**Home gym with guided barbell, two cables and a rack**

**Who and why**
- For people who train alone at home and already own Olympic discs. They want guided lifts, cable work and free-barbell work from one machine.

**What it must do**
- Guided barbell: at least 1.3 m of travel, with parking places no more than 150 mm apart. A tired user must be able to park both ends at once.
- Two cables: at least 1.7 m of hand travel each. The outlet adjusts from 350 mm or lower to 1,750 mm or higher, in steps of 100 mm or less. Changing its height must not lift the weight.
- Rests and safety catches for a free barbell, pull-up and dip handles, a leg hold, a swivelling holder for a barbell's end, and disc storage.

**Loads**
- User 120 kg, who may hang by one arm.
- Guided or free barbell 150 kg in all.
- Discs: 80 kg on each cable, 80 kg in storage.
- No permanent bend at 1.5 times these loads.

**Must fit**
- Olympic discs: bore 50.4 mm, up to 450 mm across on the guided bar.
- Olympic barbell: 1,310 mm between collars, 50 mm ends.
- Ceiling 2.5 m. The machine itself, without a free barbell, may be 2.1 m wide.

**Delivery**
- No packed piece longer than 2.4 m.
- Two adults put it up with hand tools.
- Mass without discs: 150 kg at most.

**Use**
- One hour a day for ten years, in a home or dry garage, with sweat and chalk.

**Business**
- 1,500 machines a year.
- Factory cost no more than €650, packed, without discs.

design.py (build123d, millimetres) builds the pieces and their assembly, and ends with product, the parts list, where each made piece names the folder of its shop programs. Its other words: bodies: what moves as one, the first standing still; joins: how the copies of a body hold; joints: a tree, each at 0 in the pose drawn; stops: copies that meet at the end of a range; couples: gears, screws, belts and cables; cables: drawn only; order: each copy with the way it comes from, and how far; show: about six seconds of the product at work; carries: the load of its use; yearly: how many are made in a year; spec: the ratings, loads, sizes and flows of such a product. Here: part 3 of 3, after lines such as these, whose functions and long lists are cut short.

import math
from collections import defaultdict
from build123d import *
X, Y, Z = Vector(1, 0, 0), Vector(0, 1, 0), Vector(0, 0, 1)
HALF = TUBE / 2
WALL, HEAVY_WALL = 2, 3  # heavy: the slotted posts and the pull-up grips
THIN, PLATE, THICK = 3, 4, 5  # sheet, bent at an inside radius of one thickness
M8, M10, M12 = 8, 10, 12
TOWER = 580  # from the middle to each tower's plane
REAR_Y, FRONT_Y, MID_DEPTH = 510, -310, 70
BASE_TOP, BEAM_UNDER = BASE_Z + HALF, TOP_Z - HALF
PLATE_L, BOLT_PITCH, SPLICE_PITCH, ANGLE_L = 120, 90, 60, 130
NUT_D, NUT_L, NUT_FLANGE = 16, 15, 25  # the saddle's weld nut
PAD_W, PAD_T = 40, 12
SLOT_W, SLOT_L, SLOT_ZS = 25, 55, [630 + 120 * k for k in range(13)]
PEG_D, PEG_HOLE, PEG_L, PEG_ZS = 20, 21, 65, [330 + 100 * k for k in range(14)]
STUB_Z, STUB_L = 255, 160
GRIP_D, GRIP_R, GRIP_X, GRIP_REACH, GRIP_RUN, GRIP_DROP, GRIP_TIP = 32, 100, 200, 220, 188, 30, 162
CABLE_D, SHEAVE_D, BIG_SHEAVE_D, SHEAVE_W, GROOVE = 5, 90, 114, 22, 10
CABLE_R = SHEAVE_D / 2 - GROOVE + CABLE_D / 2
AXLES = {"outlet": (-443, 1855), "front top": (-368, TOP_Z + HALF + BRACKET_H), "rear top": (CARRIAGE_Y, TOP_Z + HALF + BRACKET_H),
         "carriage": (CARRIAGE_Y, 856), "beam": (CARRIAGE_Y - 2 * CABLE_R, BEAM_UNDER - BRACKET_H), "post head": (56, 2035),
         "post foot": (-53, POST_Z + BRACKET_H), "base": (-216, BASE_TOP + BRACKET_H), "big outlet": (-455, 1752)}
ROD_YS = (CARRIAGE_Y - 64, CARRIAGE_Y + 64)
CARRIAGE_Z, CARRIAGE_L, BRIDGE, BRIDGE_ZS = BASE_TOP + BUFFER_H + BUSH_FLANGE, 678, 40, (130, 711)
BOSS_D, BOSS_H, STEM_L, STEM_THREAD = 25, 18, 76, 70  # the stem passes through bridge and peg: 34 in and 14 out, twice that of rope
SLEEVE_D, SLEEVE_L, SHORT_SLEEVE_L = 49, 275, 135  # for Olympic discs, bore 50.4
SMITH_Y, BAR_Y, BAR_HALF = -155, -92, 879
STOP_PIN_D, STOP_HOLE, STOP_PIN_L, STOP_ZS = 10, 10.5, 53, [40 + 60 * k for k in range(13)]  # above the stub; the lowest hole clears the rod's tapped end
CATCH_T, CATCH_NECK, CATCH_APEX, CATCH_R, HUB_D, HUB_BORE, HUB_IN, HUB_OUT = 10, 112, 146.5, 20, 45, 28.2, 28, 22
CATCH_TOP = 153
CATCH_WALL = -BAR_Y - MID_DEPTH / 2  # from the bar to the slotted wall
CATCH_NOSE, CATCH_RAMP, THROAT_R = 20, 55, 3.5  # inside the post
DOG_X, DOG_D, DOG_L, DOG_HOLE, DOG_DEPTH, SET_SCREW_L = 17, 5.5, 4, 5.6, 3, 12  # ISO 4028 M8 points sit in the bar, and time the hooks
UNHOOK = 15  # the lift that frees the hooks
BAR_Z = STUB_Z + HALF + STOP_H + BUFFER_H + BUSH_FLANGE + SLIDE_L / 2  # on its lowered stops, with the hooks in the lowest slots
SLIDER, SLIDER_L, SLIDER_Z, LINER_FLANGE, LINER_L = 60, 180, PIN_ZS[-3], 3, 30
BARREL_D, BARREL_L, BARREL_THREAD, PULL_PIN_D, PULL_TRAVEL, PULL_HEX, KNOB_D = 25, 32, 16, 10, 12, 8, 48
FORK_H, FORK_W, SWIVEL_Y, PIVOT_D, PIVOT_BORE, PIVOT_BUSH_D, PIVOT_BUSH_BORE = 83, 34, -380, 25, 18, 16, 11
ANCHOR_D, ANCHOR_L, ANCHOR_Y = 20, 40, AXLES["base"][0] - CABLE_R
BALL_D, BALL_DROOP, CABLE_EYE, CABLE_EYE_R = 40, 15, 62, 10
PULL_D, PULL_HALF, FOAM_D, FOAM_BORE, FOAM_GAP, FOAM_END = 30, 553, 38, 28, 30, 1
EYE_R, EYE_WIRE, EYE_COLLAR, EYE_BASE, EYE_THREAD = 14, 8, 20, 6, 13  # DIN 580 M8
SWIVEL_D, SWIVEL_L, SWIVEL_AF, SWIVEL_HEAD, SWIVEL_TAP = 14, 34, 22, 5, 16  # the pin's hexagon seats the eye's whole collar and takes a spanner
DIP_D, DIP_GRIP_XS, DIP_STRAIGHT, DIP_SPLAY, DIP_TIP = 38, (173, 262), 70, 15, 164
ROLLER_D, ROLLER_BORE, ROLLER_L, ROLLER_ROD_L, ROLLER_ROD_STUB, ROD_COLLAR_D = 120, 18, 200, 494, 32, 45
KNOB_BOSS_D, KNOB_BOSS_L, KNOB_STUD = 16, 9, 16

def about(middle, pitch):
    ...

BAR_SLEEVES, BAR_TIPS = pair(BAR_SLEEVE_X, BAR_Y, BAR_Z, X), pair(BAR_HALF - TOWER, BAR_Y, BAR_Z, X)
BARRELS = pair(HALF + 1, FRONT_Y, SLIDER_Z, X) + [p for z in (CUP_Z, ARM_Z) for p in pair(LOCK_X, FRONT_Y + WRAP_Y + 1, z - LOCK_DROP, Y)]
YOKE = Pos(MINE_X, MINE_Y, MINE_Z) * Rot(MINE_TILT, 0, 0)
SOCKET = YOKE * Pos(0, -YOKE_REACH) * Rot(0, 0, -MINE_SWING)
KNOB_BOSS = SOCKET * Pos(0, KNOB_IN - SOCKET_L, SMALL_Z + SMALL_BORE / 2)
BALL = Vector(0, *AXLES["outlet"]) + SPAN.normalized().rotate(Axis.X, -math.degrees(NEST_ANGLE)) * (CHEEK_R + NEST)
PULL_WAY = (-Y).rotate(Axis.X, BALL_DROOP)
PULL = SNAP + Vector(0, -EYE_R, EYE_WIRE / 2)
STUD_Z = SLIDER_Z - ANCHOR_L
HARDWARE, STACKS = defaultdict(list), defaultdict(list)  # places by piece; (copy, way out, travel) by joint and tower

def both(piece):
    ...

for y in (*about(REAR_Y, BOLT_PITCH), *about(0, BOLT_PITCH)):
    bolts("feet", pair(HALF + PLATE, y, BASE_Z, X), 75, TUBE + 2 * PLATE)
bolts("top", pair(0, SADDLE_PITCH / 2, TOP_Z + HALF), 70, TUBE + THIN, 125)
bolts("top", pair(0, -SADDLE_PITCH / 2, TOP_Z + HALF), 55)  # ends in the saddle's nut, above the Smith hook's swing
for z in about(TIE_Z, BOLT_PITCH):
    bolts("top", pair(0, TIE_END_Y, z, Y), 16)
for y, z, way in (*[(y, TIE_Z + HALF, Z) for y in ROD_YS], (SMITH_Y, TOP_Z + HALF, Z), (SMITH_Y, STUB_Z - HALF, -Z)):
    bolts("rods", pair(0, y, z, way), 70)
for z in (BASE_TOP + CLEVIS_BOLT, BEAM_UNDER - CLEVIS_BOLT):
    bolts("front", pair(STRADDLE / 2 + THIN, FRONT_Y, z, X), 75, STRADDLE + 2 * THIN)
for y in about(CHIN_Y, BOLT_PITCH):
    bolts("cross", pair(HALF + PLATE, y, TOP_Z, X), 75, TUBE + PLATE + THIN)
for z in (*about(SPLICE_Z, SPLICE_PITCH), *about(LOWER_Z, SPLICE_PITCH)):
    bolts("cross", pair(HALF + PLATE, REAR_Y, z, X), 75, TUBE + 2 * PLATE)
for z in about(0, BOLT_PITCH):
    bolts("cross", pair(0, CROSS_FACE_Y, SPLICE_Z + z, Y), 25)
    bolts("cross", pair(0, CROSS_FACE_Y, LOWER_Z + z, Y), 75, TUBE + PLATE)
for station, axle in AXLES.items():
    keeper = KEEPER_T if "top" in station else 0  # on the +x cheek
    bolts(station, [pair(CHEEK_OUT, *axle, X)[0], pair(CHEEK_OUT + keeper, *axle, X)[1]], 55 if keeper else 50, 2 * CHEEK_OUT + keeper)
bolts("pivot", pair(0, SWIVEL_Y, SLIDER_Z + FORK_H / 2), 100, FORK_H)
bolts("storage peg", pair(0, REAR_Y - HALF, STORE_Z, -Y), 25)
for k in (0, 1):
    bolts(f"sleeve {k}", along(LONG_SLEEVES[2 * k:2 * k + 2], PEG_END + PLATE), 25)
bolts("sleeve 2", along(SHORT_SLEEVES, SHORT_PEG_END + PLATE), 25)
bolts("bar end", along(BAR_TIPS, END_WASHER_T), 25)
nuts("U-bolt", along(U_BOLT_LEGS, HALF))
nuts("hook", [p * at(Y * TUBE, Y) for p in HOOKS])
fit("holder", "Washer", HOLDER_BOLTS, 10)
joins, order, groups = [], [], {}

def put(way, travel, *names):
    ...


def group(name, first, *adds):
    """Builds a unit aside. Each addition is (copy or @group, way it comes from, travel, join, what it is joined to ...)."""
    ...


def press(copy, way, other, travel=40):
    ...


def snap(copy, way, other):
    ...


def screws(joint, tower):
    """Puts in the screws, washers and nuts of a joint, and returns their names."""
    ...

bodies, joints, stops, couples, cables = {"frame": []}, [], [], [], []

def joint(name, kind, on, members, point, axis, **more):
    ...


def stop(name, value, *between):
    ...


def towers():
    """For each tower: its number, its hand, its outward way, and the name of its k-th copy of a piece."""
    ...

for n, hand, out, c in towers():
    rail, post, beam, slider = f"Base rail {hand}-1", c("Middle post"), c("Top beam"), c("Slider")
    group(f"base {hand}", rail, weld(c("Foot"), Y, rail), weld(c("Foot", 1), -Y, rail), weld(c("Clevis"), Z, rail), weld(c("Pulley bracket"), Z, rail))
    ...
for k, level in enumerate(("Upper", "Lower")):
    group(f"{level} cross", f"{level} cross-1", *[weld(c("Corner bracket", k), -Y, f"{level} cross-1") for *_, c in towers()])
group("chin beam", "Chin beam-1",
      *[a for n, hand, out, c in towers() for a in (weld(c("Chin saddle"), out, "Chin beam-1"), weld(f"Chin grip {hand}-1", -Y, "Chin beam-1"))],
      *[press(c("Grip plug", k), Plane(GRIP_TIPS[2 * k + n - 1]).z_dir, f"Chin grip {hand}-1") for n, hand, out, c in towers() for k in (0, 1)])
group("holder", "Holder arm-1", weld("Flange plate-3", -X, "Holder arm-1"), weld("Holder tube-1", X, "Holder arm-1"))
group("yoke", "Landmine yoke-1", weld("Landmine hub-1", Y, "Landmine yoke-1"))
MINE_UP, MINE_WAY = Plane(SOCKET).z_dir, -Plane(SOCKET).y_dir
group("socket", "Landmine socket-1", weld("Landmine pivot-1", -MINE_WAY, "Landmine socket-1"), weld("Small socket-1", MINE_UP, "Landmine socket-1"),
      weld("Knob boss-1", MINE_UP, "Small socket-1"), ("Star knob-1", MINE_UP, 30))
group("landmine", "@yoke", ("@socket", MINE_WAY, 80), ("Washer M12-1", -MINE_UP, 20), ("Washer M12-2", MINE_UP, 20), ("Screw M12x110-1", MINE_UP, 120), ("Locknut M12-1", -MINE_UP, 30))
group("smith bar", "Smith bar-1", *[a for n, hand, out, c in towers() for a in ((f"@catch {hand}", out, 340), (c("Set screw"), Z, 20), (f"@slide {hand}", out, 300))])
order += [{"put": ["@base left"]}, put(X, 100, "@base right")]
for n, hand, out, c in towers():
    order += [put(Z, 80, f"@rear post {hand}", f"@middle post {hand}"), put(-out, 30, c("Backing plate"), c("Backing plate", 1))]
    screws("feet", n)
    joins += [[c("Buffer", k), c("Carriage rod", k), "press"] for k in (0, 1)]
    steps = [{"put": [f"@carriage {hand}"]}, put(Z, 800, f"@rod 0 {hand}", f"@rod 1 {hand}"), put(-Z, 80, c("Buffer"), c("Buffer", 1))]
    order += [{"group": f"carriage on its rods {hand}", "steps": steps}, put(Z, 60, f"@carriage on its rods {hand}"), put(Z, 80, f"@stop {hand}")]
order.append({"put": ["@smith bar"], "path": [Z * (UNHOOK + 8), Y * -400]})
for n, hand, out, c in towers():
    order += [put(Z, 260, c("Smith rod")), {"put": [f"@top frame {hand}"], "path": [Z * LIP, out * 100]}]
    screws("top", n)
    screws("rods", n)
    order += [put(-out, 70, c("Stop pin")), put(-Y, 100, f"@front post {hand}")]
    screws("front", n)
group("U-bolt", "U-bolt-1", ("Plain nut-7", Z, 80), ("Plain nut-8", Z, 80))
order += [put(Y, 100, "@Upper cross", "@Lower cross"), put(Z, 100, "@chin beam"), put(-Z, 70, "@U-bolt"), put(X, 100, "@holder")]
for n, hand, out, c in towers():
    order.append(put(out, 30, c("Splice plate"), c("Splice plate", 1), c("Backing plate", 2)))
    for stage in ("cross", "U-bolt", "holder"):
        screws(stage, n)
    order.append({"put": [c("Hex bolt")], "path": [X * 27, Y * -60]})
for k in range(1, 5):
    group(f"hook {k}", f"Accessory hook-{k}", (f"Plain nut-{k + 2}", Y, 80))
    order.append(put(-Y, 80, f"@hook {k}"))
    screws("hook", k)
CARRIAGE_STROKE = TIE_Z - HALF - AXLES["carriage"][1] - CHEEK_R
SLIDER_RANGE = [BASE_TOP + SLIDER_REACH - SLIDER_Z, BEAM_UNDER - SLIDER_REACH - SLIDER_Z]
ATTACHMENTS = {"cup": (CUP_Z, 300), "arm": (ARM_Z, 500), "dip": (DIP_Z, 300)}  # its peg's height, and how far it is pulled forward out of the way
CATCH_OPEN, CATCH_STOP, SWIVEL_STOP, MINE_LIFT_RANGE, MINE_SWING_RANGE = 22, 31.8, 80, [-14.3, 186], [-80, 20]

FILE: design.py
CATCH_CROWN = Vector(CATCH_WALL + CATCH_NOSE - CATCH_R, CATCH_TOP - CATCH_R).rotate(Axis.Z, CATCH_OPEN).Y + CATCH_R  # above the bar, rolled open
SMITH_RANGE = [0, BEAM_UNDER - CATCH_CROWN - BAR_Z]
SHEAVE_WAYS = (Z - Y, Z, Z, Z, Y, Y - Z, Z * 0.7 - Y, Z - Y * 0.23, -Y - Z)  # the way each comes in; those at the foot and base clear the Smith stub
bar_ends = []

for n, hand, out, c in towers():
    tower, on = out * TOWER, defaultdict(list)
    order += [put(-Y, 60, f"@swivel {hand}"), put(out, 60, c("Slider pin body"), c("Slider pin")), put(Y, 70, f"@storage peg {hand}")]
    on["slider"] += screws("pivot", n)
    screws("storage peg", n)
    for k, (way, body) in enumerate(((out, "carriage"), (Y, "frame"), (-out, "carriage"))):
        order.append(put(way, SLEEVE_L, f"@sleeve {k} {hand}"))
        on[body] += groups[f"sleeve {k} {hand}"] + screws(f"sleeve {k}", n) + [c("Dome plug", k)]
        order.append(put(way, 30, c("Dome plug", k)))
        joins.append([c("Dome plug", k), groups[f"sleeve {k} {hand}"][0], "press"])
    order += [put(out, SLEEVE_L, f"@bar sleeve {hand}"), put(out, SLEEVE_L, c("Sleeve liner")), put(out, 40, c("End washer"))]
    bar_ends += [c("End washer"), *screws("bar end", n)]
    order.append(put(out, 30, c("Dome plug", 3)))
    joins.append([c("Dome plug", 3), c("Bar sleeve"), "press"])
    joint(f"sleeve liner {hand}", "hinge", "smith turn", [c("Sleeve liner")], BAR_SLEEVES[n - 1].position, X)
    joint(f"bar sleeve {hand}", "hinge", f"sleeve liner {hand}", [*groups[f"bar sleeve {hand}"], c("Dome plug", 3)], BAR_SLEEVES[n - 1].position, X)
    carriers = {"outlet": "swivel", "big outlet": "swivel", "carriage": "carriage"}
    for k, (station, way) in reversed(list(enumerate(zip(AXLES, SHEAVE_WAYS)))):
        wheel, hub = (c("Big sheave"), c("Big sheave hub")) if "big" in station else (c("Sheave", k), c("Sheave hub", k))
        order.append(put(way, 95, wheel, hub))
        if "top" in station:
            order.append(put(X, 40, c("Cable keeper", k - 1)))
        on[carriers.get(station, "frame")] += [hub] + screws(station, n)
        joint(f"{station} sheave {hand}", "hinge", f"{carriers[station]} {hand}" if station in carriers else "frame", [wheel], tower + Vector(0, *AXLES[station]), X)
    order += [{"group": f"cable stud {hand}", "steps": [{"put": [c("Cable stud")]}, put(Z, 50, c("Plain nut"))]}, put(-Z, 40, f"@cable stud {hand}")]
    # Each attachment is swung a quarter turn about its peg and pulled out; the rope behind the post is held aside for the lock pin.
    taken_off = {}
    for k, (kind, (z, away)) in enumerate(ATTACHMENTS.items()):
        name, peg, lock = f"{kind} {hand}", tower + Vector(0, FRONT_Y, z), f"{kind} lock {hand}"
        members, holder = groups[name][:], [groups[name][0], c("Front post")]
        order.append({**put(-Y, 80, f"@{name}"), "turn": {"at": peg, "axis": Y, "angle": 90 * out.X}})
        if kind != "dip":
            order.append(put(Y, 50, c("Lock pin body", k), c("Lock pin", k)))
            members.append(c("Lock pin body", k))
            holder[0], taken_off[lock] = c("Lock pin", k), PULL_TRAVEL
        taken_off[name + ".turn"] = 90
        joint(name, "turn-slide", "frame", members, peg, -Y, about=Y * out.X, range={"turn": [0, 90], "slide": [0, away]}, comes_out=True, after=dict(taken_off), holds_by=holder)
        taken_off[name + ".slide"] = away
        if kind != "dip":
            joint(lock, "slide", name, [c("Lock pin", k)], BARRELS[2 * k + n + 1].position, Y, range=[0, PULL_TRAVEL])

    joint(f"carriage {hand}", "slide", "frame", groups[f"carriage {hand}"] + on["carriage"], tower + Vector(0, ROD_YS[0], CARRIAGE_Z), Z, range=[0, CARRIAGE_STROKE])
    stop(f"carriage {hand}", 0, c("Guide bush"), c("Buffer"))
    stop(f"carriage {hand}", CARRIAGE_STROKE, c("Pulley bracket", 3), c("Tie"))
    couples.append({"follows": f"carriage {hand}", "drive": "pull", "ratio": 0.5, "cable": True})
    joint(f"slider {hand}", "slide", "frame", groups[f"slider {hand}"] + on["slider"] + [c(p) for p in ("Slider pin body", "Pivot bush", "Cable stud", "Plain nut")],
          tower + Vector(0, FRONT_Y, SLIDER_Z), Z, range=SLIDER_RANGE, after={**taken_off, f"slider pin {hand}": PULL_TRAVEL, "pull": 300}, holds_by=[c("Slider pin"), c("Front post")])
    joint(f"slider pin {hand}", "slide", f"slider {hand}", [c("Slider pin")], BARRELS[n - 1].position, out, range=[0, PULL_TRAVEL])
    joint(f"swivel {hand}", "hinge", f"slider {hand}", groups[f"swivel {hand}"][:-1] + on["swivel"], tower + Vector(0, SWIVEL_Y, SLIDER_Z), Z,
          range=[-SWIVEL_STOP, SWIVEL_STOP], after={"pull": 300})
    stop(f"slider {hand}", SLIDER_RANGE[0], c("Liner"), c("Clevis"))
    stop(f"slider {hand}", SLIDER_RANGE[1], c("Liner", 1), c("Clevis", 1))
    # The rope: for each sheave, where it runs on and off, and its heading there
    reeving = [("outlet", -Z, Y), ("outlet", Y, Z), ("front top", -Y, Z), ("front top", Z, Y), ("rear top", Z, Y), ("rear top", Y, -Z), ("carriage", Y, -Z),
               ("carriage", -Z, -Y), ("carriage", -Y, Z), ("beam", Y, Z), ("beam", Z, -Y), ("post head", Z, -Y), ("post head", -Y, -Z), ("post foot", Y, -Z),
               ("post foot", -Z, -Y), ("base", -Z, -Y), ("base", -Y, Z)]
    cables.append({"d": CABLE_D, "finish": "black rubber", "through": [
        ["pull", tower + BALL - PULL_WAY * BALL_D / 2, -PULL_WAY],
        *[[f"{carriers[s]} {hand}" if s in carriers else "frame", tower + Vector(0, *AXLES[s]) + rim * CABLE_R, heading] for s, rim, heading in reeving],
        [f"slider {hand}", tower + Vector(0, ANCHOR_Y, STUD_Z - 8), Z]]})

eyes, grip, fittings = [], ["Pull bar-1"], []
for n, hand, out, c in towers():
    group(f"eye {hand}", c("Eye bush"), (c("Swivel pin"), out, 40), snap(c("Circlip"), -out, c("Swivel pin")), (c("Eye bolt"), out, 20))
    fittings += [(f"@eye {hand}", out, 60), press(c("Cross pin"), -Y, "Pull bar-1"), press(c("Foam grip"), out, "Pull bar-1", PULL_HALF + 40)]
    joins += [[c("Eye bush"), "Pull bar-1", "press"], [c("Snap hook"), c("Cable ball"), "linked"], [c("Snap hook"), c("Eye bolt"), "linked"]]
    eyes += [c(p) for p in ("Cable ball", "Snap hook", "Eye bolt", "Swivel pin", "Circlip")]
    grip += [c(p) for p in ("Eye bush", "Cross pin", "Foam grip")]
group("pull bar", "Pull bar-1", *fittings)
order += [put(PULL_WAY, 60, "Cable ball-1", "Cable ball-2"), put(-Y, 100, "@pull bar"), put(Z, 80, "Snap hook-1", "Snap hook-2"),
          put(Z, ROLLER_ROD_L, "@roller rod 1"), {"group": "roller", "steps": [{"put": ["@roller rod 2"]}, put(-X, ROLLER_ROD_L, "Foam roller-2")]},
          put(X, 280, "@roller"), put(-X, 220, "Foam roller-1"),
          put(X, 240, "Landmine axle-1"), put(-X, 180, "Landmine spacer-1"), put(-X, 150, "@landmine"), put(Y, 60, "Wire lock pin-1", "Wire lock pin-2")]
joins += [["Foam roller-1", "Roller rod-2", "press"], ["Foam roller-2", "Roller rod-2", "press"], ["Rod collar-1", "Upper cross-1", "rests"]]
bodies["arm right"] += [*groups["roller rod 2"], *both("Foam roller")]
joins += [[c("Wire lock pin"), "Landmine axle-1", "linked"] for *_, c in towers()]  # pin through the axle, bail round it

joint("pull", "slide", "frame", eyes, BALL + X * TOWER, PULL_WAY, range=[0, 2 * CARRIAGE_STROKE], slack=True)
joint("grip", "hinge", "pull", grip, PULL, X)
joint("smith lift", "slide", "frame", groups["slide left"] + groups["slide right"], (TOWER, SMITH_Y, BAR_Z), Z, range=SMITH_RANGE, after={"smith turn": CATCH_OPEN}, holds_by="hand")
joint("smith turn", "hinge", "smith lift", ["Smith bar-1", "Set screw-1", "Set screw-2", *groups["catch left"], *groups["catch right"], *bar_ends], (0, BAR_Y, BAR_Z), X,
      range=[0, CATCH_STOP], after={"smith lift": UNHOOK}, holds_by="hand")
joint("landmine axle", "hinge", "frame", ["Landmine axle-1", "Wire lock pin-1", "Wire lock pin-2"], YOKE.position, X, slack=True)
joint("landmine lift", "hinge", "frame", groups["yoke"] + groups["landmine"][-4:], YOKE.position, -X, range=MINE_LIFT_RANGE, holds_by="posed")  # let go, it sinks to the floor
joint("landmine swing", "hinge", "landmine lift", groups["socket"][:-1], SOCKET.position, MINE_UP, range=MINE_SWING_RANGE, holds_by="hand")
joint("landmine knob", "screw", "landmine swing", ["Star knob-1"], KNOB_BOSS.position, MINE_UP, pitch=1.25, range=[0, 360 * KNOB_STUD / 1.25], comes_out=True)
PARKED = SLOT_ZS[7] - SLOT_ZS[0]
for n, hand, out, c in towers():  # the stops are moved with the bar parked above them
    stop(f"smith stop {hand}", PARKED, c("Stop pad"), c("Guide bush", 4))
    foot = out * TOWER + Vector(0, SMITH_Y, STUB_Z + HALF)
    joint(f"smith stop {hand}", "slide", "frame", groups[f"stop {hand}"], foot, Z, range=[0, PARKED],
          after={f"smith stop pin {hand}": STOP_PIN_L + 7, "smith lift": PARKED}, holds_by=[c("Stop pin"), c("Smith rod")])
    joint(f"smith stop pin {hand}", "slide", f"smith stop {hand}", [c("Stop pin")], foot + Z * STOP_ZS[0], -out, range=[0, STOP_PIN_L + 7], comes_out=True)
stop("smith lift", SMITH_RANGE[0], "Guide bush-9", "Stop pad-1")
stop("smith lift", SMITH_RANGE[1], "Catch hook-1", "Top beam-1")
stop("smith turn", CATCH_STOP, "Catch hook-1", "Guide bush-11")
joints.sort(key=lambda j: (j["on"] != "frame", "sheave" in j["name"] or "sleeve" in j["name"]))

FRAME, CHROME, ZINC, BLACK = "light grey paint", "chrome", "zinc steel", "black plastic"
STEEL, STRONG = "mild steel S235", "structural steel S355"
MADE = {
    (STRONG, FRAME): "Base rail left, Base rail right, Rear post, Middle post, Front post, Top beam, Tie, Stub, Upper cross, Lower cross, Chin beam, Chin grip left, Chin grip right, Safety arm, Dip arm, Dip grip",
    (STEEL, FRAME): "Foot, Clevis, Pulley bracket, Angle foot, Backing plate, Post saddle, Tie pad, Head cheek, Foot cheek, Beam cap, Flange plate, Corner bracket, Splice plate, Chin saddle, "
                    "Holder tube, Holder arm, Carriage tube, Low bridge, Top bridge, Stem boss, Stem, Carriage peg, Storage peg, Peg collar, Slide tube, Slide web, Journal, Slider, Slider handle, "
                    "Fork, Anchor lug, Anchor, Barrel, Pivot tube, Swivel back, Swivel cheek, Cup saddle left, Cup saddle right, Arm saddle left, Arm saddle right, Dip saddle left, Dip saddle right, "
                    "Peg, Cup shelf, Cup gusset, Arm stop, Arm gusset, Dip cap, Dip gusset, Landmine hub, Landmine yoke, Landmine pivot, Landmine socket, Small socket, "
                    "Knob boss, Saddle nut",
    (STRONG, CHROME): "Carriage rod, Pull bar, Roller rod",
    ("steel C45", CHROME): "Smith rod",
    (STEEL, CHROME): "Rod plug, Sleeve, Short sleeve, Sleeve flange, Sleeve disc, Bar sleeve, Bar flange, Rod collar",
    (STEEL, ZINC): "U-bolt, Cable keeper, Pivot bush, Landmine axle",
    (STRONG, ZINC): "Catch hook, Catch hub, Accessory hook, Stop collar",
    ("alloy steel 42CrMo4", CHROME): "Smith bar",
    ("PA6", BLACK): "Landmine spacer",
    ("acetal (POM)", BLACK): "Guide bush, Liner, Journal bush, Sleeve liner, Eye bush, Level bush",
    ("TPE", "light grey plastic"): "Dome plug",
    ("rubber NR", "black rubber"): "Buffer, Sleeve ring, Stop pad",
    ("foam", "grey foam"): "Foam roller, Foam grip",
    ("free-cutting steel 11SMnPb30", ZINC): "Swivel pin"}
pieces = {name: {"folder": name.lower().replace(" ", "_").replace("-", "_"), "material": material, "finish": finish} for (material, finish), names in MADE.items() for name in names.split(", ")}


def thread(male, d, pitch, start, end):
    return {"male": male, "d": d, "pitch": pitch, "from": start, "to": end}


for name, threads in {
        "Tie pad": [thread(False, M10, 1.5, (x, 0, 0), (x, 0, PAD_T)) for x in about(0, BOLT_PITCH)],
        "Anchor": [thread(False, M10, 1.5, Z * 0, Z * ANCHOR_L)], "Knob boss": [thread(False, M8, 1.25, Z * 0, Z * KNOB_BOSS_L)],
        "Stem": [thread(True, M12, 1.75, Z * (STEM_L - STEM_THREAD), Z * STEM_L)], "Stem boss": [thread(False, M12, 1.75, Z * 0, Z * BOSS_H)],
        "Saddle nut": [thread(False, M10, 1.5, Z * -THIN, Z * NUT_L)], "Swivel pin": [thread(False, M8, 1.25, Z * (SWIVEL_HEAD - SWIVEL_TAP), Z * SWIVEL_HEAD)],
        "Barrel": [thread(False, BARREL_THREAD, 1.5, Z * 0, Z * BARREL_L)]}.items():
    pieces[name]["threads"] = threads


def unit(bought, grams, finish=ZINC, material="steel", **more):
    return {"bought": bought, "material": material, "finish": finish, "grams": grams, **more}


PIN_THREAD = [thread(True, BARREL_THREAD, 1.5, Z * -1, Z * -BARREL_L)]
SLIDER_PIN, LOCK_PIN = (f"sprung index plunger M16x1.5, pin 10, travel 12, 15 to 40 N, {knob} knob" for knob in ("mushroom", "three-lobed"))
ROPE = "gym cable 5 mm, 7 x 19 jacketed, 12 kN"

pieces |= {name: {"bought": "ISO4762 " + name.split()[1]} for name in (*HARDWARE, "Screw M12x110") if name.startswith("Screw")}
pieces |= {name: {"bought": size} for name, size in {
    "Washer": "ISO7089 M10", "Washer M12": "ISO7089 M12", "Locknut": "ISO7040 M10", "Locknut M12": "ISO7040 M12", "Plain nut": "ISO4032 M10",
    "Stem nut": "ISO4032 M12", "Hex bolt": "ISO4017 M10x25"}.items()}
pieces |= {
    "Rivet nut": unit("blind rivet nut M10, countersunk head, sheet 1-3.5, steel", 8, threads=[thread(False, M10, 1.5, Z * -6, Z * -16)]),
    "Stub plug": unit("ribbed end plug for tube 50 x 50 x 2", 14, BLACK, "polyethylene"),
    **{name: unit(f"ribbed end plug for tube dia. {d} x {wall}", d // 8, BLACK, "polyethylene")
       for name, d, wall in (("Rod cap", PEG_D, WALL), ("Grip plug", GRIP_D, HEAVY_WALL), ("Dip plug", DIP_D, WALL))},
    **{name + part: unit(f"gym cable pulley {d} x {SHEAVE_W}, with ball bearing and spacers for M10", *entry) for name, d in (("Sheave", SHEAVE_D), ("Big sheave", BIG_SHEAVE_D))
       for part, entry in (("", (d ** 2 // 110, BLACK, "nylon")), (" hub", (20,)))},
    "Set screw": unit("dog point set screw ISO 4028 M8x12", 3, "blackened steel", threads=[thread(True, M8, 1.25, Z * 0, Z * (DOG_L - SET_SCREW_L))]),
    "End washer": unit("large or penny washer M10, 40 x 1.5, zinc steel", 14),
    "Swivel bush": unit("flanged plain bush 16 x 18 x 12, flange 24, plastic", 1, BLACK, "filled pa6 with solid lubricant"),
    "Slider pin body": unit(SLIDER_PIN, 42, threads=PIN_THREAD), "Slider pin": unit(SLIDER_PIN, 70, BLACK),
    "Lock pin body": unit(LOCK_PIN, 42, threads=PIN_THREAD), "Lock pin": unit(LOCK_PIN, 60, BLACK),
    "Cable ball": unit(ROPE + ", its ball and eye end", 70, BLACK),
    "Cable stud": unit(ROPE + ", its M10 end", 35, threads=[thread(True, M10, 1.5, Z * 0, Z * 45)]),
    "Snap hook": unit("carabiner for gym cables, 6 mm wire, 60 long, 120 kg", 28),
    "Eye bolt": unit("eye bolt DIN580 M8, 140 kg, steel C15E, zinc-plated", 47, threads=[thread(True, M8, 1.25, Z * 0, Z * -EYE_THREAD)]),
    "Circlip": unit("shaft circlip DIN 471 14 x 1, groove 13.4 x 1.1", 0.65, "blackened steel", "spring steel"),
    "Cross pin": unit("slotted spring pin ISO 8752 4 x 30, heavy duty, 11.24 kN", 2, "blackened steel", "spring steel"),
    "Star knob": unit("star knob 40, M8x16 stud", 28, BLACK, threads=[thread(True, M8, 1.25, Z * 0, Z * -KNOB_STUD)]),
    "Stop pin": unit("ball lock pin 10 x 45, steel", 50),
    "Wire lock pin": unit("wire lock pin 6 x 45", 18)}
for name in ("Screw M10x16", "Screw M10x25", "Screw M10x55", "Screw M10x70", "Hex bolt", "Set screw", "Eye bolt"):  # the sizes that go into tapped holes
    pieces[name]["bought"] += " with thread lock"

USER, BARBELL, DISCS = 1200, 1500, 800  # newtons: a person, a loaded bar, the discs on one carriage or on both storage pegs
RACKED = SLOT_ZS[7] - SLOT_ZS[0]

def rerack(start, end):
    """Lifts the hooks' lips clear, rolls them out, moves the bar, and hangs it in other slots."""
    moves = (("smith lift", start + UNHOOK, 0.2), ("smith turn", CATCH_OPEN, 0.3), ("smith lift", end + UNHOOK, 1), ("smith turn", 0, 0.3), ("smith lift", end, 0.2))
    return [{"move": {name: value}, "seconds": seconds} for name, value, seconds in moves]


def pulled(length):
    """The sheaves turn with the rope; beyond the carriage it stands still."""
    shares = {"outlet": -1, "front top": 1, "rear top": 1, "carriage": 0.5}
    return {"pull": length, **{f"{station} sheave {hand}": math.degrees(share * length / CABLE_R) for station, share in shares.items() for hand in ("left", "right")}}


product = {
    "name": "Home gym with Smith bar, cable crossover and rack",
    "yearly": 1500,
    "pieces": pieces, "bodies": bodies, "joins": joins, "joints": joints, "stops": stops, "couples": couples, "cables": cables, "order": order,
    "carries": [{"on": ["Chin grip left-1", "Chin grip right-1"], "newtons": USER}, {"on": ["Dip grip-3", "Dip grip-4"], "newtons": USER},
                {"on": ["Cup shelf-1", "Cup shelf-2"], "newtons": BARBELL}, {"on": ["Safety arm-1", "Safety arm-2"], "newtons": BARBELL},
                {"on": ["Bar sleeve-1", "Bar sleeve-2"], "newtons": BARBELL}, {"on": ["Sleeve-1", "Short sleeve-1"], "newtons": DISCS},
                {"on": ["Sleeve-2", "Short sleeve-2"], "newtons": DISCS}, {"on": ["Sleeve-3", "Sleeve-4"], "newtons": DISCS}],
    "spec": {"size": [1860, None, 2260], "grams": 150000, "work": [{"drive": "pull", "by": "arm", "out": "carriage right", "travel": CARRIAGE_STROKE}]},
    "show": [*rerack(0, RACKED), {"move": pulled(800), "seconds": 1.2}, {"move": pulled(0), "seconds": 1}, *rerack(RACKED, 0)]}
